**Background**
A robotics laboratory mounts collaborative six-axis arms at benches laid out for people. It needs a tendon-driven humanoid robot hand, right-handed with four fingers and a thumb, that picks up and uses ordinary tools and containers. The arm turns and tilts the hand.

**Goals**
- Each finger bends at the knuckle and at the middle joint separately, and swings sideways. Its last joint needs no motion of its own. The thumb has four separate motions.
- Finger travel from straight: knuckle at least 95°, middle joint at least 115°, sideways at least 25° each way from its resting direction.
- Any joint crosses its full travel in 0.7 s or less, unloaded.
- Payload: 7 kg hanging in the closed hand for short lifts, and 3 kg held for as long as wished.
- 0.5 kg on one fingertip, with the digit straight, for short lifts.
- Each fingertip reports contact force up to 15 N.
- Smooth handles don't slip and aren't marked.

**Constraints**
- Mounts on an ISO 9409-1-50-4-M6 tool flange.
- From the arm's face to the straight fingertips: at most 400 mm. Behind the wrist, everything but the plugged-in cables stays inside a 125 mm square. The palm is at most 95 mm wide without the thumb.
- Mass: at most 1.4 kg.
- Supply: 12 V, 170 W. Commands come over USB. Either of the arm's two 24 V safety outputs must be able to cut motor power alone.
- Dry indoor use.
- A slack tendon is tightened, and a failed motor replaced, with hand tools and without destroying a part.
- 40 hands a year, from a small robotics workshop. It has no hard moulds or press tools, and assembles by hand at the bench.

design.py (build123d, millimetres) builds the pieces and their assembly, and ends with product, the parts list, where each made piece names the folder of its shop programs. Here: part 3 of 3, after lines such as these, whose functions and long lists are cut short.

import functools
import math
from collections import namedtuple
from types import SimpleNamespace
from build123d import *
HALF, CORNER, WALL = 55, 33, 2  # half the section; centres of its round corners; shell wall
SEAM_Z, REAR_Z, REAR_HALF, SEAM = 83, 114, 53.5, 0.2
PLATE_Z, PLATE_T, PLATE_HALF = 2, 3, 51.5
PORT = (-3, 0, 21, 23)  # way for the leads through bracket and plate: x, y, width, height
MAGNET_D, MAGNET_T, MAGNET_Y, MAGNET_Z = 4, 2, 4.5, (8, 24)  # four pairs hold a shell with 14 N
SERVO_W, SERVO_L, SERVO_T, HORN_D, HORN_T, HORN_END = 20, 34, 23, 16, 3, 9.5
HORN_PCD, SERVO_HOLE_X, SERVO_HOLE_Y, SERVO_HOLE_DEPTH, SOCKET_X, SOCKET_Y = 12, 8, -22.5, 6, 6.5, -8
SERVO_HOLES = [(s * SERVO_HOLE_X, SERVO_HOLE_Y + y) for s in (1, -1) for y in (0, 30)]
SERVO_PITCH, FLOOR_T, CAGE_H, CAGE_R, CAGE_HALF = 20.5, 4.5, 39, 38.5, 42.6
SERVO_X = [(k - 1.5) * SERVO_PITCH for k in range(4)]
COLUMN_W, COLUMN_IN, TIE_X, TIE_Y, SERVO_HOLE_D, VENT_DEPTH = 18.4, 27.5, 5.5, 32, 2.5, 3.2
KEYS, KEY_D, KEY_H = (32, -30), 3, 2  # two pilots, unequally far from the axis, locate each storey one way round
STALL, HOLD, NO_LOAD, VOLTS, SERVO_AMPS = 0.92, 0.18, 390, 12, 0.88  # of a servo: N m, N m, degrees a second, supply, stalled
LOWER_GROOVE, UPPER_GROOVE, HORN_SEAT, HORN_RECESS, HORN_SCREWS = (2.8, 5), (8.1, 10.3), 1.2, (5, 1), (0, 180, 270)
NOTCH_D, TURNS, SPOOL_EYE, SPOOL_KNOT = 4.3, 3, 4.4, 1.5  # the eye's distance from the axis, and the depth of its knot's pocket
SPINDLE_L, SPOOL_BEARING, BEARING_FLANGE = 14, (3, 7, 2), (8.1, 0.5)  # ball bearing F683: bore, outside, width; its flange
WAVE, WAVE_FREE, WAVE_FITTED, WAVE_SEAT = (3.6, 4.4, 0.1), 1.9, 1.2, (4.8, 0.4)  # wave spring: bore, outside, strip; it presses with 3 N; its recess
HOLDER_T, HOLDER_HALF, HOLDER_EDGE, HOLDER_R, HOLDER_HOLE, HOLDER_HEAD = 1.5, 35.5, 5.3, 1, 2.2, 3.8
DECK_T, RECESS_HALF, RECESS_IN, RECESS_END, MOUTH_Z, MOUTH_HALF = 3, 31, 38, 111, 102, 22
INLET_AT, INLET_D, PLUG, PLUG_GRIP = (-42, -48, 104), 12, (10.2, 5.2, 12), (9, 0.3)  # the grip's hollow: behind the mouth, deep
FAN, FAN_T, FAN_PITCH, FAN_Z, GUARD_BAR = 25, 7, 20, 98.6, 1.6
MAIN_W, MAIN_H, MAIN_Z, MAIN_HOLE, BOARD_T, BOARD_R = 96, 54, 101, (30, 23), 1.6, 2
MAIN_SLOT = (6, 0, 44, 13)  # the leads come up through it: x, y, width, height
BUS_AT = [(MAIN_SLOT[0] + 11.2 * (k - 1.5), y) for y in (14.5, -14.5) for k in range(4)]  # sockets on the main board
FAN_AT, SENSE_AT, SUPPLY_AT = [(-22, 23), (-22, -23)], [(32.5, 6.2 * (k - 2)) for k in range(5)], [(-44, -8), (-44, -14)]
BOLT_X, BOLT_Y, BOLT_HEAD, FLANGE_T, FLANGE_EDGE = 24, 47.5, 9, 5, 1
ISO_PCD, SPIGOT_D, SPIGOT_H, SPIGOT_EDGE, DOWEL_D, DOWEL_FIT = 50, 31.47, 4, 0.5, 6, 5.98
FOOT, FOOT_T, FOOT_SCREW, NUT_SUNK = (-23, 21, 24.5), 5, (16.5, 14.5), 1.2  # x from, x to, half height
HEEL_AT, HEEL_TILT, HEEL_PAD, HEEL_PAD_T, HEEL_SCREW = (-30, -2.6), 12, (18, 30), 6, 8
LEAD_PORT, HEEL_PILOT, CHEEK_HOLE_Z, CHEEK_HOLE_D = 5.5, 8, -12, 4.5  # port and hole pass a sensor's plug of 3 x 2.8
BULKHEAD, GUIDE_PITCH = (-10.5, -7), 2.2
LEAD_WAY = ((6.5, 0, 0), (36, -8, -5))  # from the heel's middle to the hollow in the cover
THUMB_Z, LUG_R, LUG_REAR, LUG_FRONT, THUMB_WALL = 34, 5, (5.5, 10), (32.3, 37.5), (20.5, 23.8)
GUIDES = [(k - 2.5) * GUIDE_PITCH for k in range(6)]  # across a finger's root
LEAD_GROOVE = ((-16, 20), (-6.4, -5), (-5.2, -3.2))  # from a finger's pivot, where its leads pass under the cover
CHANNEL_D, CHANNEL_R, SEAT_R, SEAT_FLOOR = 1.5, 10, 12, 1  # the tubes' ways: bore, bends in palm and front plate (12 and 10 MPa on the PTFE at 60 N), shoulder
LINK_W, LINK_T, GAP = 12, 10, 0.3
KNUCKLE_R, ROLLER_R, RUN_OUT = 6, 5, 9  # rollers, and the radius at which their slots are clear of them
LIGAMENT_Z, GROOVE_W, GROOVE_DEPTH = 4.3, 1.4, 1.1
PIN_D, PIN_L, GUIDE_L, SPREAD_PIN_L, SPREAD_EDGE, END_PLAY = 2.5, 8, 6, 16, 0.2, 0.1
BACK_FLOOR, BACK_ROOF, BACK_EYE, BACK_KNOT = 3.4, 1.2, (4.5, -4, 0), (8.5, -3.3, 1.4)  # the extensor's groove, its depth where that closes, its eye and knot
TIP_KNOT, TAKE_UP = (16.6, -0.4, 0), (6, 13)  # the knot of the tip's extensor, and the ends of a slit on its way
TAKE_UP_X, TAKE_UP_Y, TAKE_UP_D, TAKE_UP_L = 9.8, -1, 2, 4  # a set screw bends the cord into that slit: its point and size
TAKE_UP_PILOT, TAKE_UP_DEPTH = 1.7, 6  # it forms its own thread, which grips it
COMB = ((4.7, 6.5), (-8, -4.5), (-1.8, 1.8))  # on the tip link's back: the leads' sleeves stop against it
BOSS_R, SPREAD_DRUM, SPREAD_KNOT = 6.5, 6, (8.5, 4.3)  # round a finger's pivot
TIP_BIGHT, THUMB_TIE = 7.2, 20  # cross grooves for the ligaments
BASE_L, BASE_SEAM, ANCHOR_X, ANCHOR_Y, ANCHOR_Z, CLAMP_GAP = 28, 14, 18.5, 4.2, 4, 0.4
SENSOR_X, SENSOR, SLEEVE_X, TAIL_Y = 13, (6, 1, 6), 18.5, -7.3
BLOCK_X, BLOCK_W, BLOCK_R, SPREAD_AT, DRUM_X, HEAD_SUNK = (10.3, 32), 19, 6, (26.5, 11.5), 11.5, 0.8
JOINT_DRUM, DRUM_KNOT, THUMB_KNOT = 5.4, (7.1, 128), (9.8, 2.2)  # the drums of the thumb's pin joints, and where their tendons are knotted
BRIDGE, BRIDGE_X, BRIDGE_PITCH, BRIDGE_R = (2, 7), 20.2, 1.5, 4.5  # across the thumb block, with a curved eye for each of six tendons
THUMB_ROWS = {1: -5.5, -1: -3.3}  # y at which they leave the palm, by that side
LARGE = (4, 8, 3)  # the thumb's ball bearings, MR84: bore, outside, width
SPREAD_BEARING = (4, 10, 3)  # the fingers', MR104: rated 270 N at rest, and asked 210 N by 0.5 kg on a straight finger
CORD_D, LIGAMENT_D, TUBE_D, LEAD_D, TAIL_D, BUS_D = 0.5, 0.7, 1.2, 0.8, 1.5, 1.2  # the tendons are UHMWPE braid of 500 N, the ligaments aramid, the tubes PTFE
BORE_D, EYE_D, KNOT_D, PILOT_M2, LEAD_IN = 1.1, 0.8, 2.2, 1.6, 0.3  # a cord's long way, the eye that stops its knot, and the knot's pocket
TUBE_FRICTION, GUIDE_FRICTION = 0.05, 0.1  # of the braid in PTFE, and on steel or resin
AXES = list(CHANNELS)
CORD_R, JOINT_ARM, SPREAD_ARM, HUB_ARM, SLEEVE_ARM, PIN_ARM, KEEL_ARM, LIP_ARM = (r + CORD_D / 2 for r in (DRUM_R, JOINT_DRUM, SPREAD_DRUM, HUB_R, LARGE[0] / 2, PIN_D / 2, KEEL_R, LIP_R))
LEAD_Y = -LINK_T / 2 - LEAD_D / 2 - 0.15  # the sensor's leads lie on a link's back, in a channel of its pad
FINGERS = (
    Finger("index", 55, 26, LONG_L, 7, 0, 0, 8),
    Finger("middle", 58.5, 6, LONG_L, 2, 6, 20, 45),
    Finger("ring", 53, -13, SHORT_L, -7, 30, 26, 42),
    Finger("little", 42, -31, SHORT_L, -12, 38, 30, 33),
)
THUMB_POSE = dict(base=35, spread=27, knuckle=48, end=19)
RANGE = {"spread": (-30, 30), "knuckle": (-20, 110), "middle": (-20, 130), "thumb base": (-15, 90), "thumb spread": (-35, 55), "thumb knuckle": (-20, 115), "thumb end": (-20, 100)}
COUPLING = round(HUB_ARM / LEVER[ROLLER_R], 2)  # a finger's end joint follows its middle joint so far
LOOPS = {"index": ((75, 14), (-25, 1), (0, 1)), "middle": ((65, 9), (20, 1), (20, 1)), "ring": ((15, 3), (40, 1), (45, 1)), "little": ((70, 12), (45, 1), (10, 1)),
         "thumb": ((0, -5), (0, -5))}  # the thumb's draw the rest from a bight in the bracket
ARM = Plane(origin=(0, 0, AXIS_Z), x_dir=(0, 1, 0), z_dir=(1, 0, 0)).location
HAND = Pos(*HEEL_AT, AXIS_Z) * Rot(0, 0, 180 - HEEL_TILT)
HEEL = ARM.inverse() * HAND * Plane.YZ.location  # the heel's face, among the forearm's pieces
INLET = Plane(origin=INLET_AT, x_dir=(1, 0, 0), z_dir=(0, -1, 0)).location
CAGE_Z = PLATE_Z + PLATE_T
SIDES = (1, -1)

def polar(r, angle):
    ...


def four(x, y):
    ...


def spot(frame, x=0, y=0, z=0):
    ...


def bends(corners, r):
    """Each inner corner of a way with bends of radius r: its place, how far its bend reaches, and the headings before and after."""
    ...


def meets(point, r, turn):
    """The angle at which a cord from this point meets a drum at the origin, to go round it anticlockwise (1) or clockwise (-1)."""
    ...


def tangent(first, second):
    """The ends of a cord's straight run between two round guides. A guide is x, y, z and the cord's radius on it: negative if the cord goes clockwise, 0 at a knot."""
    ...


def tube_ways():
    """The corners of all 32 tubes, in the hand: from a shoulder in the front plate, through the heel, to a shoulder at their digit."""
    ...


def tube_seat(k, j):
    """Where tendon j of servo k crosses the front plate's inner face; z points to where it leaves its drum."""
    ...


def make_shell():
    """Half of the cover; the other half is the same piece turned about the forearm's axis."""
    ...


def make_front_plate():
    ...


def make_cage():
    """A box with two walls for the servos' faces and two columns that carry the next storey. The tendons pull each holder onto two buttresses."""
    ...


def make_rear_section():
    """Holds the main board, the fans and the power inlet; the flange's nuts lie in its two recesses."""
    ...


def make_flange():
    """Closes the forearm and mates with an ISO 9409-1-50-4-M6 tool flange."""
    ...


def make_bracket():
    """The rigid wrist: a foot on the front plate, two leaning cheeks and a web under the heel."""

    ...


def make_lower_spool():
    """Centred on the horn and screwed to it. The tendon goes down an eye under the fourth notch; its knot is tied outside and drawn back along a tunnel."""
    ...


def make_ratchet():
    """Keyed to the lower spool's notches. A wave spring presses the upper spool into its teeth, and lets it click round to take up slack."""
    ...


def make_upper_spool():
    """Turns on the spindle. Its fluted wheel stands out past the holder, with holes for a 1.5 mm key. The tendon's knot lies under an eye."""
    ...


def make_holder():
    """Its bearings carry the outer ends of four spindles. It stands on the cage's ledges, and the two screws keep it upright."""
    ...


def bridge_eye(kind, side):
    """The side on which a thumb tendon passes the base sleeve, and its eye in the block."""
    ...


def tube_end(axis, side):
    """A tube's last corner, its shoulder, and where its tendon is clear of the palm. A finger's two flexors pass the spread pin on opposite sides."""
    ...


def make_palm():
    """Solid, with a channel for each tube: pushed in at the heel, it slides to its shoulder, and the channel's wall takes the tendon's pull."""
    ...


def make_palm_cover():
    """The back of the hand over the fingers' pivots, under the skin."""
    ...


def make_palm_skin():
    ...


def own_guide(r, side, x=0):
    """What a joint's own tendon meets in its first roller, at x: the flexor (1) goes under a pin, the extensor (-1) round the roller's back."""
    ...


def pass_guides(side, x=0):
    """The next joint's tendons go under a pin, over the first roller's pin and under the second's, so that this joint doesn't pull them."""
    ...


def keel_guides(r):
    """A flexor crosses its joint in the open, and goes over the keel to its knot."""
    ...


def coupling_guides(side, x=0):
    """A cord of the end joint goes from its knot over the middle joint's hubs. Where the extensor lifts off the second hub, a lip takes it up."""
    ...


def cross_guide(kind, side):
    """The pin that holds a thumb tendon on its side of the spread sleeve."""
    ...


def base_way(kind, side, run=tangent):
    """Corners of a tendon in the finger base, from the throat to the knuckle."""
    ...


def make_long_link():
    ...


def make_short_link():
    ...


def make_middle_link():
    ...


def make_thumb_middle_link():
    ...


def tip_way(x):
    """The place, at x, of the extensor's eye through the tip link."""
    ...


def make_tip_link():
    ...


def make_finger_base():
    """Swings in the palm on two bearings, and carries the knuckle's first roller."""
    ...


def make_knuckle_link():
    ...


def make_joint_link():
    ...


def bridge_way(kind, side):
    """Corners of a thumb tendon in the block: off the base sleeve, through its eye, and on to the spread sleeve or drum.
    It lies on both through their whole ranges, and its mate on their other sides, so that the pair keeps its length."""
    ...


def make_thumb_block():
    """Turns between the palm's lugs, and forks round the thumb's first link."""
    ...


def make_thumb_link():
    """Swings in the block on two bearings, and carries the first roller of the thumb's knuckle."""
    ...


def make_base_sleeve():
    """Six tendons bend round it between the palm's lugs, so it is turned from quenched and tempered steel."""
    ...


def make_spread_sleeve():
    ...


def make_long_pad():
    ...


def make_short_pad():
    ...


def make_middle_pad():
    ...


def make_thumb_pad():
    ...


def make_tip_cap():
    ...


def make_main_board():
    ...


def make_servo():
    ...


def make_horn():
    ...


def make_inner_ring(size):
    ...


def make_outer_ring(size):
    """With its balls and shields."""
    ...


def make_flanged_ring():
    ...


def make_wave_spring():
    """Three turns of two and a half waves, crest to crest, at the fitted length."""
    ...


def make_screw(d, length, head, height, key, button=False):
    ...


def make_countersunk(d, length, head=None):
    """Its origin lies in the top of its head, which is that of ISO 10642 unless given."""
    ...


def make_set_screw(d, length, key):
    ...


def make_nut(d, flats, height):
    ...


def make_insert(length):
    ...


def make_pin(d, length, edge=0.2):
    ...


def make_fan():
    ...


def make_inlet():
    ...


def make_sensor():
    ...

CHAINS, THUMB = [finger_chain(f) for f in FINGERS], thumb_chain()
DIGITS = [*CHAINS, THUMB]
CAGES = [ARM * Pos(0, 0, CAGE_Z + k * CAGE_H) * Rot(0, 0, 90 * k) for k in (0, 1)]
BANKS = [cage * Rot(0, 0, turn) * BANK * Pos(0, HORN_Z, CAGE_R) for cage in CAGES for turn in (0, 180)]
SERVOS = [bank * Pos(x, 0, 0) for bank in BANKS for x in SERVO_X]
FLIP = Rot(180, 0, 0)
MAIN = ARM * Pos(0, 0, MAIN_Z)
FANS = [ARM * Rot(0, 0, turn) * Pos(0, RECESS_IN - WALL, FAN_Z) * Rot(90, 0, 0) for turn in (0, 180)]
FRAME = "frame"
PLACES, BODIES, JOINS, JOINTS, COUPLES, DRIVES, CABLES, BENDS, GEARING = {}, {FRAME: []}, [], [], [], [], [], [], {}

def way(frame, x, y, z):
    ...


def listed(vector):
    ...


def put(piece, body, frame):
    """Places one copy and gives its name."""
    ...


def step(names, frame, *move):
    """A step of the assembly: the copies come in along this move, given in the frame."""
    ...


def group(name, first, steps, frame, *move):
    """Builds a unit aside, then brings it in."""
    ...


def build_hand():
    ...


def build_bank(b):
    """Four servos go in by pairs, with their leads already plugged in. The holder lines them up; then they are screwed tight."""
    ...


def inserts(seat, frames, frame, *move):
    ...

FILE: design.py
def magnets(seat, frames):
    names = [put("Magnet", FRAME, f) for f in frames]
    JOINS.extend([name, seat, "glue"] for name in names)
    return names

def build_forearm():
    bracket, plate = put("Wrist bracket", FRAME, ARM), put("Front plate", FRAME, ARM * Pos(0, 0, PLATE_Z))
    screws = [put("Screw M3x16", FRAME, ARM * HEEL * Pos(0, s * HEEL_SCREW, -HEEL_PAD_T) * FLIP) for s in SIDES]
    dowels = [put("Cage dowel", FRAME, ARM * Pos(x, 0, CAGE_Z - KEY_H)) for x in KEYS]
    JOINS.extend([dowel, plate, "glue"] for dowel in dowels)
    order = [step(bracket, HAND, -8, 0, 0), step(screws, HAND, -45, 0, 0), step(plate, ARM, 0, 0, 8), step(dowels, ARM, 0, 0, 5)]
    mates = [[ARM * Rot(0, 0, turn) * Pos(-CAGE_HALF, s * MAGNET_Y, CAGE_Z + CAGE_H + z) for s in SIDES for z in MAGNET_Z] for turn in (0, 180)]
    for storey, frame in enumerate(CAGES):
        cage = put("Servo cage", FRAME, frame)
        steps = [inserts(cage, [frame * Pos(x, y, CAGE_H) for x, y in four(TIE_X, TIE_Y)], frame, 0, 0, 8)]
        if storey:
            held = [magnets(cage, [f * Rot(0, 90, 0) for f in side]) for side in mates]
            steps += [step(names, side[0], -5, 0, 0) for names, side in zip(held, mates)]
        order += group(f"cage {storey + 1}", cage, steps, ARM, 0, 0, 8)
        if storey:
            order.append(step([put("Countersunk M3x10", FRAME, frame * Pos(x, y, FLOOR_T)) for x, y in four(TIE_Y, TIE_X)], ARM, 0, 0, 48))
        else:
            order.append(step([put("Countersunk M3x16", FRAME, frame * Pos(x, y, FLOOR_T)) for x, y in four(*FOOT_SCREW)], ARM, 0, 0, 56))
            for s in SIDES:
                nuts = [put("Nut M3", FRAME, ARM * Pos(s * FOOT_SCREW[0], j * FOOT_SCREW[1], PLATE_Z - FOOT_T + NUT_SUNK) * FLIP) for j in SIDES]
                order.append({"put": nuts, "path": [listed(way(ARM, 0, 0, -1) * 6), listed(way(ARM, s, 0, 0) * 45)]})
        for b in (2 * storey, 2 * storey + 1):
            order += build_bank(b)

    rear, inlet = put("Rear section", FRAME, ARM), put("Power inlet", FRAME, ARM * INLET)
    keeper = put("Forming screw", FRAME, ARM * INLET * Pos(0, PLUG[1] / 2 - PLUG_GRIP[1] + 6, -PLUG_GRIP[0]) * Rot(-90, 0, 0))
    steps = [inserts(rear, [ARM * Pos(x, y, MAIN_Z) for x, y in four(*MAIN_HOLE)], ARM, 0, 0, 20), step(inlet, ARM * INLET, 0, 0, 26), step(keeper, ARM, 0, 0, 10)]
    for fan in FANS:
        steps.append(step(put("Fan", FRAME, fan), ARM, 0, 0, 32))
        steps.append(step([put("Fan screw", FRAME, fan * Pos(x, y, -WALL) * FLIP) for x, y in four(FAN_PITCH / 2, FAN_PITCH / 2)], fan, 0, 0, -28))
    order += group("rear section", rear, steps, ARM, 0, 0, 8)
    order.append(step([put("Screw M3x8", FRAME, ARM * Pos(x, y, SEAM_Z + DECK_T)) for x, y in four(TIE_Y, TIE_X)], ARM, 0, 0, 40))
    order.append(step(put("Main board", FRAME, MAIN), ARM, 0, 0, 18))
    order.append(step([put("Screw M3x6", FRAME, ARM * Pos(x, y, MAIN_Z + BOARD_T)) for x, y in four(*MAIN_HOLE)], ARM, 0, 0, 20))
    for side, turn, others in zip(mates, (0, 180), held):
        shell = put("Shell", FRAME, ARM * Rot(0, 0, turn))
        names = magnets(shell, [f * Rot(0, -90, 0) for f in side])
        JOINS.extend([a, b, "magnet"] for a, b in zip(names, others))
        order += group(f"shell {turn}", shell, [step(names, side[0], 8, 0, 0)], side[0], -100, 0, 0)

    # The flange is screwed to the arm first, and the hand to the flange
    back = ARM * Pos(0, 0, REAR_Z)
    flange, dowel = put("Flange", FRAME, back), put("Dowel", FRAME, back * Pos(0, ISO_PCD / 2, 0))
    JOINS.append([dowel, flange, "press"])
    bolts = [put("Arm screw", FRAME, back * Pos(*polar(ISO_PCD / 2, 45 + 90 * k), 0) * FLIP) for k in range(4)]
    order += group("flange", flange, [step(dowel, ARM, 0, 0, 12), step(bolts, ARM, 0, 0, -16)], ARM, 0, 0, 12)
    for s in SIDES:
        nuts = [put("Nut M4", FRAME, ARM * Pos(j * BOLT_X, s * BOLT_Y, RECESS_END) * FLIP) for j in SIDES]
        order.append(step([put("Countersunk M4x12", FRAME, back * Pos(j * BOLT_X, s * BOLT_Y, FLANGE_T)) for j in SIDES], ARM, 0, 0, 16))
        order.append({"put": nuts, "path": [listed(way(ARM, 0, 0, -1) * 12), listed(way(ARM, 0, s, 0) * 14)]})
    return order


# ================================================================ tendons, tubes, ligaments and leads


def cable(d, finish, corners):
    """Lays a cable along corners (body, place), each rounded to five diameters at least where there is room, or as its arc says."""
    through = []
    for k, (body, p, *exact) in enumerate(corners):
        before, after = p - corners[max(k - 1, 0)][1], corners[min(k + 1, len(corners) - 1)][1] - p
        if not 0 < k < len(corners) - 1:
            marks = [(body, p, before + after)]
        else:
            room = min(before.length / (2 if k > 1 else 1.2), after.length / (2 if k < len(corners) - 2 else 1.2))
            sharpness = math.tan(math.radians(before.get_angle(after)) / 2)
            reach, next_body = (max(exact[0], 3.1 * d * sharpness), exact[1]) if exact else (min(room, max(5 * d, 6) * sharpness + 0.3), body)
            marks = [(body, p - before.normalized() * reach, before), (next_body, p + after.normalized() * reach, after)]
        for carrier, q, heading in marks:
            if not through or (q - Vector(through[-1][1])).length > 0.2:
                through.append([carrier, listed(q), listed(heading.normalized())])
    CABLES.append({"d": d, "finish": finish, "through": through})


def on(body, frame, *points):
    return [(body, spot(frame, *p)) for p in points]


def wrap(body, frame, r, start, end, z=0):
    """Corners of a cord that lies on a drum of radius r, between two angles."""
    count = max(2, math.ceil(abs(end - start) / 60))
    each = (end - start) / count
    return on(body, frame, *[(*polar(r / math.cos(math.radians(each / 2)), start + each * (k + 0.5)), z) for k in range(count)])


def arc(first, second, frame, r, start, end, z):
    """A cord's arc on a roller, hub or pin. Its two ends go with two bodies, so that it grows and shrinks as the joint turns."""
    half = math.radians(abs(end - start) / 2)
    return [(first, spot(frame, *polar(r / math.cos(half), (start + end) / 2), z), r * math.tan(half), second)]


def along(body, frame, corners, r):
    """A cord's corners in a duct with bends of radius r, without the duct's ends."""
    return [(body, spot(frame, *p), reach, body) for p, reach, _, _ in bends(corners, r)]


def taut(frame, guides):
    """Corners of a cord that is stretched from the first guide to the last. Each comes with the bodies that carry its arc's two ends, and its frame."""
    circles = [(*spot(frame.inverse() * place, x, y, z), r) for _, _, place, (x, y, z, r) in guides]
    runs, corners = [tangent(a, b) for a, b in zip(circles, circles[1:])], []
    for (first, second, _, _), (x, y, z, r), (_, lands), (leaves, _) in zip(guides[1:], circles[1:], runs, runs[1:]):
        start, end = (math.degrees(math.atan2(p.Y - y, p.X - x)) for p in (lands, leaves))
        corners += arc(first, second, frame * Pos(x, y), abs(r), start, start + (end - start + 180) % 360 - 180, z)
    return corners + on(guides[-1][0], frame, circles[-1][:3])


def fixed(body, frame, *guides):
    return [(body, body, frame, guide) for guide in guides]


def centred(joint, first, second):
    """Guides about the centres of a joint's two rollers. The cord between them goes with the joint link."""
    return [(joint.parent, joint.body, joint.before, first), (joint.body, joint.child, joint.after, second)]


def across(joint, side, r, leaves, z):
    """A ligament changes sides between a joint's two rollers, so that the joint doesn't pull it."""
    half, tangent = joint.angle / 2, side * math.degrees(math.acos(r / joint.r))
    return arc(joint.parent, joint.body, joint.before, r, side * leaves, half + tangent, z) + arc(joint.body, joint.child, joint.after, r, 180 - half + tangent, 180 + side * leaves, z)


def to_knot(guides, joint, side, take_up=False):
    """A joint's own tendon, from these guides to its knot in the next link."""
    own = own_guide(joint.r, side)
    if side > 0:
        return taut(joint.before, guides + fixed(joint.parent, joint.before, own) + fixed(joint.child, joint.after, *keel_guides(joint.r)))
    eye, *rest = BACK_EYE, BACK_KNOT
    if joint.child.endswith("tip"):
        bent = [(TAKE_UP_X - s * TAKE_UP_PILOT / 2, TAKE_UP_Y + CORD_D / 2) for s in SIDES] + [tip_way(TAKE_UP[1])]
        eye, *rest = tip_way(TAKE_UP[0]), *bent * take_up, TIP_KNOT
    return taut(joint.before, guides + centred(joint, own, own) + fixed(joint.child, joint.after, (*eye, 0))) + on(joint.child, joint.after, *rest)


def past(joint, side):
    """The three pins on which the next joint's tendon passes this one."""
    behind, first, second = pass_guides(side)
    return fixed(joint.parent, joint.before, behind) + centred(joint, first, second)


def in_finger(chain, kind, side):
    """A tendon's corners from the bulkhead to its knot. Side 1 bends, or spreads toward the thumb."""
    knuckle, middle, _ = chain.rolls
    body = knuckle.parent
    if kind == "spread":
        drum, knot = chain.base * Rot(90, 0, 0), (SPREAD_KNOT[0], side * SPREAD_KNOT[1])
        return arc(FRAME, body, drum, SPREAD_ARM, meets((BULKHEAD[1] + 0.5, side * GUIDES[5]), SPREAD_ARM, -side), meets(knot, SPREAD_ARM, side), 0) + on(body, drum, knot)
    corners = base_way(kind, side)
    bend = fixed(body, chain.base, (*corners[1], 0))
    beyond = to_knot(bend, knuckle, side) if kind == "knuckle" else to_knot(bend + past(knuckle, side), middle, side)
    return on(body, chain.base, (0, corners[0].Y, corners[0].Z)) + along(body, chain.base, corners, CHANNEL_R) + beyond


def in_thumb(kind, side):
    """A tendon's corners from the palm to its knot."""
    (knuckle, end), pivot = THUMB.rolls, "thumb block"
    drum, body = THUMB.block * Plane.YZ.location, knuckle.parent
    if kind == "base":
        knot = polar(*DRUM_KNOT)
        return arc(FRAME, pivot, drum, JOINT_ARM, THUMB_POSE["base"] + 90 - 90 * side, meets(knot, JOINT_ARM, -side), DRUM_X) + on(pivot, drum, (*knot, DRUM_X))
    passes, (x, y, z) = bridge_eye(kind, side)
    start = meets((THUMB_ROWS[passes], THUMB_WALL[1] - THUMB_Z), SLEEVE_ARM, passes) + THUMB_POSE["base"] + 180 - 180 * passes
    corners = arc(FRAME, pivot, drum, SLEEVE_ARM, start, meets((y, z), SLEEVE_ARM, -passes), x) + along(pivot, THUMB.block, bridge_way(kind, side), BRIDGE_R)
    if kind == "spread":
        knot = THUMB_KNOT[0], side * THUMB_KNOT[1]
        start = side * (side * (meets((z - SPREAD_AT[1], x - SPREAD_AT[0]), JOINT_ARM, -side) - THUMB_POSE["spread"]) % 360)
        return corners + arc(pivot, body, THUMB.base, JOINT_ARM, start, meets(knot, JOINT_ARM, side), y) + on(body, THUMB.base, (*knot, y))
    guides = fixed(pivot, THUMB.block, (x, y, z, 0)) + [(pivot, body, THUMB.base, (0, 0, y, -side * SLEEVE_ARM))] + fixed(body, THUMB.base, cross_guide(kind, side))
    return corners + (to_knot(guides, knuckle, side) if kind == "knuckle" else to_knot(guides + past(knuckle, side), end, side))


def in_digit(axis, side):
    """A tendon's corners from its tube's end to its knot."""
    digit, kind = axis.split(" ", 1)
    cord = in_thumb(kind, side) if digit == "thumb" else in_finger(next(c for c in CHAINS if c.name == digit), kind, side)
    return on(FRAME, HAND, tube_end(axis, side)[2]) + cord


def arriving(k, j):
    """The share of servo k's pull that its tendon j brings to the joint. It rubs at every bend but those on the body that it is knotted to."""
    tube = tube_ways()[2 * k + j]
    cord = on(FRAME, HAND, tube[-1]) + in_digit(AXES[k], SIDES[j])
    lined, bare = ([math.radians(u.get_angle(v)) for _, _, u, v in bends(corners, 1)] for corners in (tube, [corner[1] for corner in cord]))
    sliding = [angle for angle, corner in zip(bare, cord[1:]) if cord[-1][0] not in corner[::3]]
    return math.exp(-TUBE_FRICTION * sum(lined) - GUIDE_FRICTION * sum(sliding))


def under_head(body, frame, x, y, z, d, side, turn):
    """Corners of a cord that lies round a screw's shank under its head, and leaves toward +x on this side of it in z."""
    seat = frame * Pos(x, side * (y + CLAMP_GAP / 2), z) * Rot(90, 0, 0)
    return wrap(body, seat, 1 + d / 2, 390 * turn, 90 * turn)


def lay_tendons():
    tubes = iter(tube_ways())
    for k, (axis, servo) in enumerate(zip(AXES, SERVOS)):
        spool = f"{axis} spool"
        for j, (side, (low, high)) in enumerate(zip(SIDES, (LOWER_GROOVE, UPPER_GROOVE))):
            # From its knot through the eye, three turns on the drum, then forward through the front plate
            guide = spot(servo.inverse() * ARM * tube_seat(k, j), 0, 0, CAGE_Z)
            turns = wrap(spool, servo, CORD_R, meets((0, SPOOL_EYE), CORD_R, -side), meets((guide.X, guide.Y), CORD_R, side) + 180 - side * (360 * TURNS + 180))
            turns = [(body, p + way(servo, 0, 0, 1) * (low + CORD_D / 2 + (high - low - CORD_D) * n / len(turns))) for n, (body, p) in enumerate(turns)]
            wound = on(spool, servo, (0, SPOOL_EYE, low - 1.5), (0, SPOOL_EYE, low + CORD_D / 2)) + turns + on(FRAME, ARM * tube_seat(k, j), (0, 0, CAGE_Z + 0.5))
            # In its tube to the heel, and on through the palm
            corners = next(tubes)
            tube = on(FRAME, HAND, corners[0]) + along(FRAME, HAND, corners[:3], SEAT_R) + along(FRAME, HAND, corners[1:], CHANNEL_R) + on(FRAME, HAND, corners[-1])
            cable(CORD_D, "white braided cord", wound + tube + in_digit(axis, side))
            cable(TUBE_D, "white plastic", tube)
    for chain in CHAINS:  # the end joint's two cords, knotted at both ends
        _, middle, end = chain.rolls
        for side in SIDES:
            knot, first, second, *lip = coupling_guides(side)
            guides = fixed(middle.parent, middle.before, knot) + centred(middle, first, second) + fixed(middle.child, middle.after, *lip)
            cable(CORD_D, "white braided cord", on(middle.parent, middle.before, knot[:3]) + to_knot(guides, end, side, take_up=True))


def lay_ligaments():
    """Two doubled cords a digit, whose bights lie in the tip link. Each leg crosses to the other side at every joint, and is drawn taut and clamped under
    a screw of the finger base; the thumb's are tied across its first link. A drop of instant glue, which acetone frees, then tacks them to the links between."""
    for digit in DIGITS:
        for edge in SIDES:
            for side in SIDES:
                z, lie = edge * LIGAMENT_Z + side * GROOVE_W / 4, GROOVE_DEPTH - LIGAMENT_D / 2 - 0.05
                first = digit.rolls[0]
                if digit is THUMB:
                    corners = on(first.parent, digit.base, *[(THUMB_TIE, side * (LINK_T / 2 - lie), w) for w in (0, z - edge, z)], (THUMB_TIE + 1, side * (LINK_T / 2 - lie), z))
                else:
                    corners = under_head(first.parent, digit.base, ANCHOR_X, ANCHOR_Y, edge * ANCHOR_Z, LIGAMENT_D, side, edge) + on(first.parent, digit.base, (ANCHOR_X + 3, side * (ANCHOR_Y + LIGAMENT_D / 2), z))
                for joint in digit.rolls:
                    r = joint.r - lie
                    if joint.r == KNUCKLE_R:
                        corners += on(joint.parent, joint.before, (-2, side * r, z))
                    corners += across(joint, side, r, 90, z)
                    if joint.r == KNUCKLE_R:
                        corners += arc(joint.child, joint.child, joint.after, r, 180 + side * 90, 180 + side * 115, z)
                    side = -side
                    corners += on(joint.child, joint.after, *[(x, side * (LINK_T / 2 - lie), z) for x in (3.6, TIP_BIGHT - 1)])
                cable(LIGAMENT_D, "#c2a868 cord", corners + on(joint.child, joint.after, *[(TIP_BIGHT, side * (LINK_T / 2 - lie), w) for w in (z, z - edge, 0)]))


def loop(joint, top, lean, spare, way_in, way_out, z):
    """Corners of a lead's loop over a joint's back, long enough for a bend of top degrees. It comes along two points of the outer link, and leaves along two of the inner."""
    (a, b), (c, d) = ([spot(joint.link.inverse() * frame, *p) for p in points] for frame, points in ((joint.after, way_in), (joint.before, way_out)))
    straight = (Vector(way_in[1]) + Vector(2 * joint.r, 0) - Vector(way_out[0])).length
    need = (b - a).length + straight + (d - c).length + (joint.r + LEAD_D) * math.radians(top) + spare
    out, beside, r = Vector(0, *polar(1, 180 - lean)), Vector(0, *polar(z, 90 - lean)) - Vector(0, 0, z), 0.27 * (c - b).length
    for height in range(10, 300):
        corners = [a, b, *[b + (c - b) * share + beside + out * height / 10 for share in (0.2, 0.8)], c, d]
        saved = sum(2 * reach - r * math.radians(u.get_angle(v)) for _, reach, u, v in bends(corners, r))
        if sum((q - p).length for p, q in zip(corners, corners[1:])) - saved >= need:
            break
    return [corner for k, body in enumerate((joint.child, joint.body, joint.body, joint.parent)) for corner in along(body, joint.link, corners[k:k + 3], r)]


def lay_leads():
    """Two wires from each tip's sensor to the main board: two sleeved sockets on the sensor's pins, and a JST SH plug that passes every way between.
    The sleeves stop against the tip link's comb, so that no pull reaches the sockets, and each joint has a loop of its own."""
    detour = {"index": [(41.5, 12), (38, 0)], "middle": [(38, -3)], "ring": [(36, -8)], "little": [(25, -27), (28, -16), (36, -9)]}  # round the cover's screws: x, z
    for k, digit in enumerate(DIGITS):
        tops = [RANGE["thumb knuckle"][1], RANGE["thumb end"][1]] if digit is THUMB else [RANGE["knuckle"][1], RANGE["middle"][1], COUPLING * RANGE["middle"][1]]
        for side in SIDES:
            tip, z, apart = digit.rolls[-1], side * LEAD_D / 2, side * TAIL_D * 0.6
            joined, groove = (COMB[0][1] + END_PLAY, TAIL_Y, side * TAIL_D / 2), sum(LEAD_GROOVE[2]) / 2 + z
            cable(TAIL_D, "black rubber", on(tip.child, tip.after, (SLEEVE_X - 0.5, 4, apart), (SLEEVE_X, -6.8, apart), joined))
            corners = on(tip.child, tip.after, (*joined[:2], z))
            for joint, top, form in reversed(list(zip(digit.rolls, tops, LOOPS[digit.name]))):
                way_in = [(COMB[0][0], TAIL_Y, z), (0.5, TAIL_Y, z)] if joint is tip else [(6, LEAD_Y, z), (5 - joint.r, LEAD_Y - 1.6 * (joint.r - ROLLER_R), z)]
                way_out = [(x - BASE_L, LEAD_Y - 0.3, groove) for x in (15, 8)] if joint.r == KNUCKLE_R else [(0, LEAD_Y, z), (-6, LEAD_Y, z)]
                corners += loop(joint, top, *form, way_in, way_out, z)
                if joint.r == KNUCKLE_R:
                    corners[-4:-4] = on(joint.child, joint.after, way_in[0])
            lane = (z - 1, 2 * (k - 2))
            if digit is THUMB:  # outside the palm, and in through the bracket
                corners += on("thumb first", THUMB.base, (9, LEAD_Y, z), (1, -12, z))
                corners += on(FRAME, ARM, *[(x, y + z, depth + z) for x, y, depth in ((-1, 43, -27), (PORT[0] + 2, 30, CHEEK_HOLE_Z), (PORT[0] - 2, 13, CHEEK_HOLE_Z), (PORT[0], -14, -17), (lane[0], -14, -8))]) + on(FRAME, ARM, (*lane, -8))
            else:
                corners += on(FRAME, digit.base, (6, LEAD_Y - 0.3, groove), (LEAD_GROOVE[0][0], LEAD_Y - 0.3, groove))
                y, z = polar(1.4, 90 * k + 22.5 * side)
                inner, outer = (Vector(p) + Vector(0, y, z) for p in LEAD_WAY)
                corners += on(FRAME, HAND, *[(u + y / 2, -6.3, v + z / 2) for u, v in detour[digit.name]], inner + (outer - inner) * (6.3 + y) / 8, inner, (-HEEL_PAD_T - 4, y, z)) + on(FRAME, ARM, (*lane, -6))
            x, y = SENSE_AT[k]
            rise = MAIN_SLOT[0] + MAIN_SLOT[2] / 2 - 1.5 + side * LEAD_D / 2, lane[1]
            corners += on(FRAME, ARM, (*lane, 8), (*lane, SEAM_Z + 7), (*rise, SEAM_Z + 9)) + on(FRAME, MAIN, (*rise, 12), (x, y + side / 2, 12), (x, y + side / 2, BOARD_T))
            cable(LEAD_D, "#d98a14 plastic", corners)


def lay_wiring():
    # The bus and fan wires end in keyed plugs; each is drawn to its pin
    back = -HORN_T - SERVO_T
    pairs = [(bank * Pos(s * SERVO_X[2], 0, 0), bank * Pos(s * SERVO_X[3], 0, 0), s * SOCKET_X) for bank in BANKS for s in SIDES]  # inner servo, outer servo
    places = [spot(ARM.inverse() * inner, -socket, 0, back - 6) for inner, _, socket in pairs]
    for (x, y), (_, (inner, outer, socket)) in zip(BUS_AT, sorted(zip(places, pairs), key=lambda item: (item[0].Y < 0, item[0].X))):
        edge = math.copysign(1, y)  # the board's two rows of sockets face each other, so their pins count opposite ways
        for core in (-1, 0, 1):  # pins 1 to 3 at both ends: ground, supply and data
            pin_y, pin_x, lane = SOCKET_Y + 2.5 * core, x - 2.5 * core * edge, back - 6 + 1.4 * core
            ends = [on(FRAME, frame, (s * socket, pin_y, back + 6), (s * socket, pin_y, back - 10)) for frame, s in ((outer, -1), (inner, 1))]
            cable(BUS_D, "black plastic", ends[0] + ends[1][::-1])
            # Along the middle of the cages, with slack under the main board, and up through its slot
            deck = spot(ARM.inverse() * inner, -socket, 0, lane)
            corners = on(FRAME, inner, (-socket, pin_y, back + 6), (-socket, pin_y, lane)) + on(FRAME, ARM, (deck.X, deck.Y, SEAM_Z + 4), (pin_x, 2 * edge, MAIN_Z - 5))
            cable(BUS_D, "black plastic", corners + on(FRAME, MAIN, (pin_x, 1.5 * edge, BOARD_T + 2), (pin_x, y - 3 * edge, BOARD_T + 2), (pin_x, y, BOARD_T + 0.6)))
    for x, y in FAN_AT:
        fan = math.copysign(RECESS_IN - WALL - 4, y)
        for s in SIDES:
            cable(1, "black plastic", on(FRAME, ARM, (-FAN / 2, fan + s / 2, FAN_Z + 7), (x + 0.75 * s, fan + s / 2, FAN_Z + 9)) + on(FRAME, MAIN, (x + 0.75 * s, y, 10), (x + 0.75 * s, y, BOARD_T)))
    for k, (x, y) in enumerate(SUPPLY_AT):  # from the inlet, in a service loop above the USB socket, clear of the stop plug's latch
        start, lane, z = INLET_AT[0] - 2.5 + 5 * k, -49 + k, REAR_Z - 3.8 + 2 * k
        corners = [(start, INLET_AT[1] + PLUG[2], INLET_AT[2]), (start, -31, INLET_AT[2]), (lane, -14, z), (lane, 8, z), (lane + 21, 8, z), (lane + 21, y, z), (x, y, z), (x, y, MAIN_Z + BOARD_T)]
        cable(1.8, "black rubber", on(FRAME, ARM, *corners))


def copies(piece, shape):
    return [place * shape for place in PLACES[piece]]


if __name__ == "__main__":
    ORDER = build_hand() + build_forearm()
    lay_tendons()
    lay_ligaments()
    lay_leads()
    lay_wiring()
    assembly = Compound(children=[
        *copies("Shell", make_shell()),  # Shell
        *copies("Front plate", make_front_plate()),  # Front plate
        *copies("Rear section", make_rear_section()),  # Rear section
        *copies("Flange", make_flange()),  # Flange
        *copies("Wrist bracket", make_bracket()),  # Wrist bracket
        *copies("Servo cage", make_cage()),  # Servo cage
        *copies("Spool holder", make_holder()),  # Spool holder
        *copies("Lower spool", make_lower_spool()),  # Lower spool
        *copies("Ratchet", make_ratchet()),  # Ratchet
        *copies("Upper spool", make_upper_spool()),  # Upper spool
        *copies("Main board", make_main_board()),  # Main board
        *copies("Palm", make_palm()),  # Palm
        *copies("Palm cover", make_palm_cover()),  # Palm cover
        *copies("Palm skin", make_palm_skin()),  # Palm skin
        *copies("Finger base", make_finger_base()),  # Finger base
        *copies("Long link", make_long_link()),  # Long link
        *copies("Short link", make_short_link()),  # Short link
        *copies("Middle link", make_middle_link()),  # Middle link
        *copies("Thumb middle link", make_thumb_middle_link()),  # Thumb middle link
        *copies("Tip link", make_tip_link()),  # Tip link
        *copies("Knuckle link", make_knuckle_link()),  # Knuckle link
        *copies("Joint link", make_joint_link()),  # Joint link
        *copies("Long pad", make_long_pad()),  # Long pad
        *copies("Short pad", make_short_pad()),  # Short pad
        *copies("Middle pad", make_middle_pad()),  # Middle pad
        *copies("Thumb pad", make_thumb_pad()),  # Thumb pad
        *copies("Tip cap", make_tip_cap()),  # Tip cap
        *copies("Thumb block", make_thumb_block()),  # Thumb block
        *copies("Thumb link", make_thumb_link()),  # Thumb link
        *copies("Base sleeve", make_base_sleeve()),  # Base sleeve
        *copies("Spread sleeve", make_spread_sleeve()),  # Spread sleeve
        *copies("Servo", make_servo()),  # Servo
        *copies("Servo horn", make_horn()),  # Servo horn
        *copies("Fan", make_fan()),  # Fan
        *copies("Power inlet", make_inlet()),  # Power inlet
        *copies("Tip sensor", make_sensor()),  # Tip sensor
        *copies("Spool bearing inner", make_inner_ring(SPOOL_BEARING)),  # Spool bearing inner
        *copies("Spool bearing outer", make_flanged_ring()),  # Spool bearing outer
        *copies("Large bearing inner", make_inner_ring(LARGE)),  # Large bearing inner
        *copies("Large bearing outer", make_outer_ring(LARGE)),  # Large bearing outer
        *copies("Spread bearing inner", make_inner_ring(SPREAD_BEARING)),  # Spread bearing inner
        *copies("Spread bearing outer", make_outer_ring(SPREAD_BEARING)),  # Spread bearing outer
        *copies("Wave spring", make_wave_spring()),  # Wave spring
        *copies("Spindle", make_pin(SPOOL_BEARING[0], SPINDLE_L, LEAD_IN)),  # Spindle
        *copies("Cage dowel", make_pin(KEY_D, 6, LEAD_IN)),  # Cage dowel
        *copies("Joint pin", make_pin(PIN_D, PIN_L, 0.25)),  # Joint pin
        *copies("Guide pin", make_pin(PIN_D, GUIDE_L, 0.25)),  # Guide pin
        *copies("Spread pin", make_pin(LARGE[0], SPREAD_PIN_L, 0.4)),  # Spread pin
        *copies("Dowel", make_pin(DOWEL_D, 10, 0.6)),  # Dowel
        *copies("Magnet", make_pin(MAGNET_D, MAGNET_T)),  # Magnet
        *copies("Insert M3", make_insert(6)),  # Insert M3
        *copies("Ligament screw", make_screw(2, 4, 4, 1.3, 1.3, button=True)),  # Ligament screw
        *copies("Take-up screw", make_set_screw(TAKE_UP_D, TAKE_UP_L, 0.9)),  # Take-up screw
        *copies("Forming screw", make_screw(2, 6, 4, 1.5, 1.5)),  # Forming screw
        *copies("Horn screw", make_screw(2, 4, 4, 1.6, 1.3)),  # Horn screw
        *copies("Holder screw", make_countersunk(2, 8, HOLDER_HEAD)),  # Holder screw
        *copies("Servo screw", make_screw(2, 8, 3.8, 2, 1.5)),  # Servo screw
        *copies("Fan screw", make_screw(3, 8, 5.5, 2, 2)),  # Fan screw
        *copies("Screw M2.5x20", make_screw(2.5, 20, 4.7, 1.3, 1.5, button=True)),  # Screw M2.5x20
        *copies("Screw M2.5x35", make_screw(2.5, 35, 4.5, 2.5, 2)),  # Screw M2.5x35
        *copies("Screw M3x6", make_screw(3, 6, 5.5, 3, 2.5)),  # Screw M3x6
        *copies("Screw M3x8", make_screw(3, 8, 5.5, 3, 2.5)),  # Screw M3x8
        *copies("Screw M3x16", make_screw(3, 16, 5.5, 3, 2.5)),  # Screw M3x16
        *copies("Countersunk M3x10", make_countersunk(3, 10)),  # Countersunk M3x10
        *copies("Countersunk M3x16", make_countersunk(3, 16)),  # Countersunk M3x16
        *copies("Countersunk M4x12", make_countersunk(4, 12)),  # Countersunk M4x12
        *copies("Arm screw", make_screw(6, 12, 10.5, 3.3, 4, button=True)),  # Arm screw
        *copies("Nut M2.5", make_nut(2.5, 5, 2)),  # Nut M2.5
        *copies("Nut M3", make_nut(3, 5.5, 2.4)),  # Nut M3
        *copies("Nut M4", make_nut(4, 7, 3.2)),  # Nut M4
    ])

    def made(material, finish, *names):
        return {name: {"folder": name.lower().replace(" ", "_"), "material": material, "finish": finish} for name in names}

    def thread(d, pitch, x, y, z0, z1, male=False):
        return {"male": male, "d": d, "pitch": pitch, "from": [x, y, z0], "to": [x, y, z1]}

    def posed(**angles):
        move = {}
        for f in FINGERS:
            knuckle, middle = angles.get(f.name, angles["fingers"])
            move.update({f"{f.name} knuckle": (knuckle - f.knuckle) / 2, f"{f.name} middle joint": (middle - f.middle) / 2, f"{f.name} spread": angles.get("fan", 0) * (f.z + 2.5) / 28.5})
        base, spread, knuckle, end = (a - b for a, b in zip(angles["thumb"], THUMB_POSE.values()))
        return {**move, "thumb base": base, "thumb spread": spread, "thumb knuckle": knuckle / 2, "thumb end joint": end / 2}

    SERVO = f"bus servo XC330-T288, {VOLTS} V, {STALL} N m, 288:1, with 12-bit encoder"
    product = {
        "name": "Tendon-driven robot hand",
        "yearly": 40,
        "pieces": {
            **made("PLA", "#3f4242 plastic", "Shell"),
            **made("resin", "#3f4242 plastic", "Front plate"),
            **made("PETG", "#3f4242 plastic", "Rear section", "Servo cage"),
            **made("PETG", "#1f2020 plastic", "Wrist bracket"),
            **made("aluminium 6061-T6", "dark grey anodised aluminium", "Flange"),
            **made("aluminium 5052-H32", "aluminium", "Spool holder"),
            **made("alloy steel 42CrMo4", "steel", "Base sleeve"),
            **made("stainless steel 303", "stainless steel", "Spread sleeve"),
            **made("resin", "white plastic", "Lower spool", "Ratchet", "Upper spool", "Palm", "Palm cover", "Finger base", "Long link", "Short link", "Middle link", "Tip link", "Thumb block", "Thumb link", "Thumb middle link"),
            **made("acetal (POM)", "white plastic", "Knuckle link", "Joint link"),
            **made("silicone", "#f1f0ea rubber", "Palm skin", "Long pad", "Short pad", "Middle pad", "Thumb pad", "Tip cap"),
            **made("FR4", "green", "Main board"),
            "Servo": {"bought": SERVO, "finish": "black plastic", "material": "PA6-GF30", "grams": 21, "threads": [thread(2, 0.4, x, y, -HORN_T, -HORN_T - SERVO_HOLE_DEPTH) for x, y in SERVO_HOLES]},

            "Servo horn": {"bought": SERVO, "finish": "black plastic", "material": "PA6-GF30", "grams": 2, "threads": [thread(2, 0.4, *polar(HORN_PCD / 2, 90 * k), 0, 0.1 - HORN_T) for k in range(4)]},
            "Fan": {"bought": "fan 25 x 25 x 7, 12 V 0.6 W", "finish": "black plastic", "material": "PBT-GF30", "grams": 5},
            "Power inlet": {"bought": "XT30U power connector, 15 A", "finish": "black plastic", "material": "PA6", "grams": 1},
            "Wave spring": {"bought": f"three-turn wave spring {WAVE[0]} x {WAVE[1]} x {WAVE[2]}, free length {WAVE_FREE}, 4.4 N/mm", "finish": "steel", "material": "spring steel", "grams": 0.01, "flexible": True},
            "Tip sensor": {"bought": "piezoresistive force sensor 6 x 6, 20 N", "finish": "black plastic", "material": "PET", "grams": 0.2},
            **{f"{kind} bearing {part}": {"bought": name, "finish": "steel", "material": "bearing steel 100Cr6", "grams": grams}
               for kind, name, masses in (("Spool", "flanged ball bearing F683 3 x 7 x 2", (0.1, 0.27)), ("Large", "ball bearing MR84ZZ 4 x 8 x 3", (0.2, 0.4)), ("Spread", "ball bearing MR104 4 x 10 x 3", (0.3, 0.7)))
               for part, grams in zip(("inner", "outer"), masses)},
            **{name: {"bought": f"thread-forming socket screw {d} x {length}", "finish": "stainless steel", "material": "stainless steel 304", "grams": grams, "threads": [thread(d, -pitch, 0, 0, 0, -length, True)]}
               for name, d, pitch, length, grams in (("Ligament screw", 2, 0.6, 4, 0.2), ("Forming screw", 2, 0.6, 6, 0.2), ("Fan screw", 3, 0.5, 8, 0.7))},
            "Take-up screw": {"bought": f"thread-forming set screw {TAKE_UP_D} x {TAKE_UP_L}, flat point", "finish": "stainless steel", "material": "stainless steel 304", "grams": 0.07,
                              "threads": [thread(TAKE_UP_D, -0.4, 0, 0, 0, -TAKE_UP_L, True)]},
            "Holder screw": {"bought": "countersunk thread-forming socket screw 2 x 8", "finish": "stainless steel", "material": "stainless steel 304", "grams": 0.2, "threads": [thread(2, -0.6, 0, 0, -1, -8, True)]},
            # Screws in nuts and inserts take a thread locker that is safe on plastics
            "Arm screw": {"bought": "ISO7380 M6x12", "hosted": True},
            **{name: {"bought": size, **({"finish": "zinc steel"} if name.startswith(("Screw", "Countersunk")) else {})} for name, size in {
                "Joint pin": "ISO2338 2.5x8", "Guide pin": "ISO2338 2.5x6",
                "Spread pin": "ISO2338 4x16", "Spindle": "ISO2338 3x14", "Cage dowel": "ISO2338 3x6", "Dowel": "ISO2338 6x10", "Magnet": "MAGNET 4x2", "Insert M3": "INSERT M3x6", "Horn screw": "ISO7045 M2x4",
                "Servo screw": "ISO4762 M2x8", "Screw M2.5x20": "ISO7380 M2.5x20", **{f"Screw {s}": f"ISO4762 {s}" for s in ("M2.5x35", "M3x6", "M3x8", "M3x16")},
                **{f"Countersunk {s}": f"ISO10642 {s}" for s in ("M3x10", "M3x16", "M4x12")}, **{f"Nut {s}": f"ISO4032 {s}" for s in ("M2.5", "M3", "M4")}}.items()},
        },
        "bodies": BODIES,
        "joins": JOINS,
        "joints": JOINTS,
        "couples": COUPLES,
        "bends": BENDS,
        "drives": DRIVES,
        # The 7 kg hang in a grasp of all digits. On the four knuckles alone they ask 2.3 N m: at the servos' limit these close with 2.4 N m, and hold 4 N m, as friction then helps.
        # They hold 4.5 kg for good; the 7 kg, and 0.5 kg on a straight finger, are short-time loads.
        "tools": [{"on": "Palm-1", "at": listed(spot(HAND, 50, 35, 0)), "payload_kg": 7}, *[{"on": f"Tip cap-{k + 1}", "at": listed(spot(d.rolls[-1].after, 16, 9, 0)), "payload_kg": 0.5} for k, d in enumerate(DIGITS)]],
        # Supply: 12 V 15 A from an adapter outside, whose XT30 plug has a moulded grip 20 mm long, through two 1.5 mm2 wires and a 15 A fuse on the main board. Its rails:
        #   12 V, 0.15 A behind a resettable fuse of 0.5 A: the two fans (a pair of wires each, JST ZH) and the 3.3 V regulator.
        #   Servo rail, 12 V, 7.7 A at the servos' limit and 14.1 A with all stalled: two MOSFETs of 1.4 milliohm in series, 0.3 W each. Each is on only while one of the arm's two
        #     24 V safety outputs (a latched plug behind the window) lights its optocoupler. After a stop the rail stays off until the controller starts it again;
        #     the controller reads the voltage behind each MOSFET, and can open either.
        #     Eight three-wire leads (JST EH, 3 A), each behind a resettable fuse of 2 A, carry 1.8 A to an inner servo, and a short lead goes on to its neighbour.
        #     A servo holds its own driver and encoder, which talk on the third wire. There are no brakes.
        #   3.3 V, 50 mA: the controller (USB-C behind the window), the optocouplers and the five tip sensors, each on a pair of amber wires (JST SH) to a divider and an analogue input.
        "cables": CABLES,
        # The tubes go into the bare palm. Each link is strung before its pad goes on, and the fingers' tendons and leads are threaded before the cover goes on.
        # The tendons are knotted into the spools before the holders go on. The order lists the solid pieces only
        "order": ORDER,
        "show": [
            {"move": posed(fingers=(-10, -5), thumb=(0, -20, 0, 0), fan=20), "seconds": 1.2},
            {"move": posed(fingers=(10, 10), index=(65, 30), thumb=(90, 25, 11, -5), fan=2), "seconds": 1.5},
            {"move": posed(fingers=(5, 5), thumb=(60, -10, 5, 5)), "seconds": 0.8},
            {"move": posed(fingers=(58, 68), thumb=(78, -5, 40, 55)), "seconds": 1.5},
            {"move": {axis: 0 for axis in AXES}, "seconds": 1.2},
        ],
        "stands": False,
        "mounted": ["Flange-1"],
        "part_of": "collaborative robot arm",
        "spec": {"grams": 1150, "volts": 12, "watts": 170, "mates": [["Flange-1", "PCD 50"]]},
    }
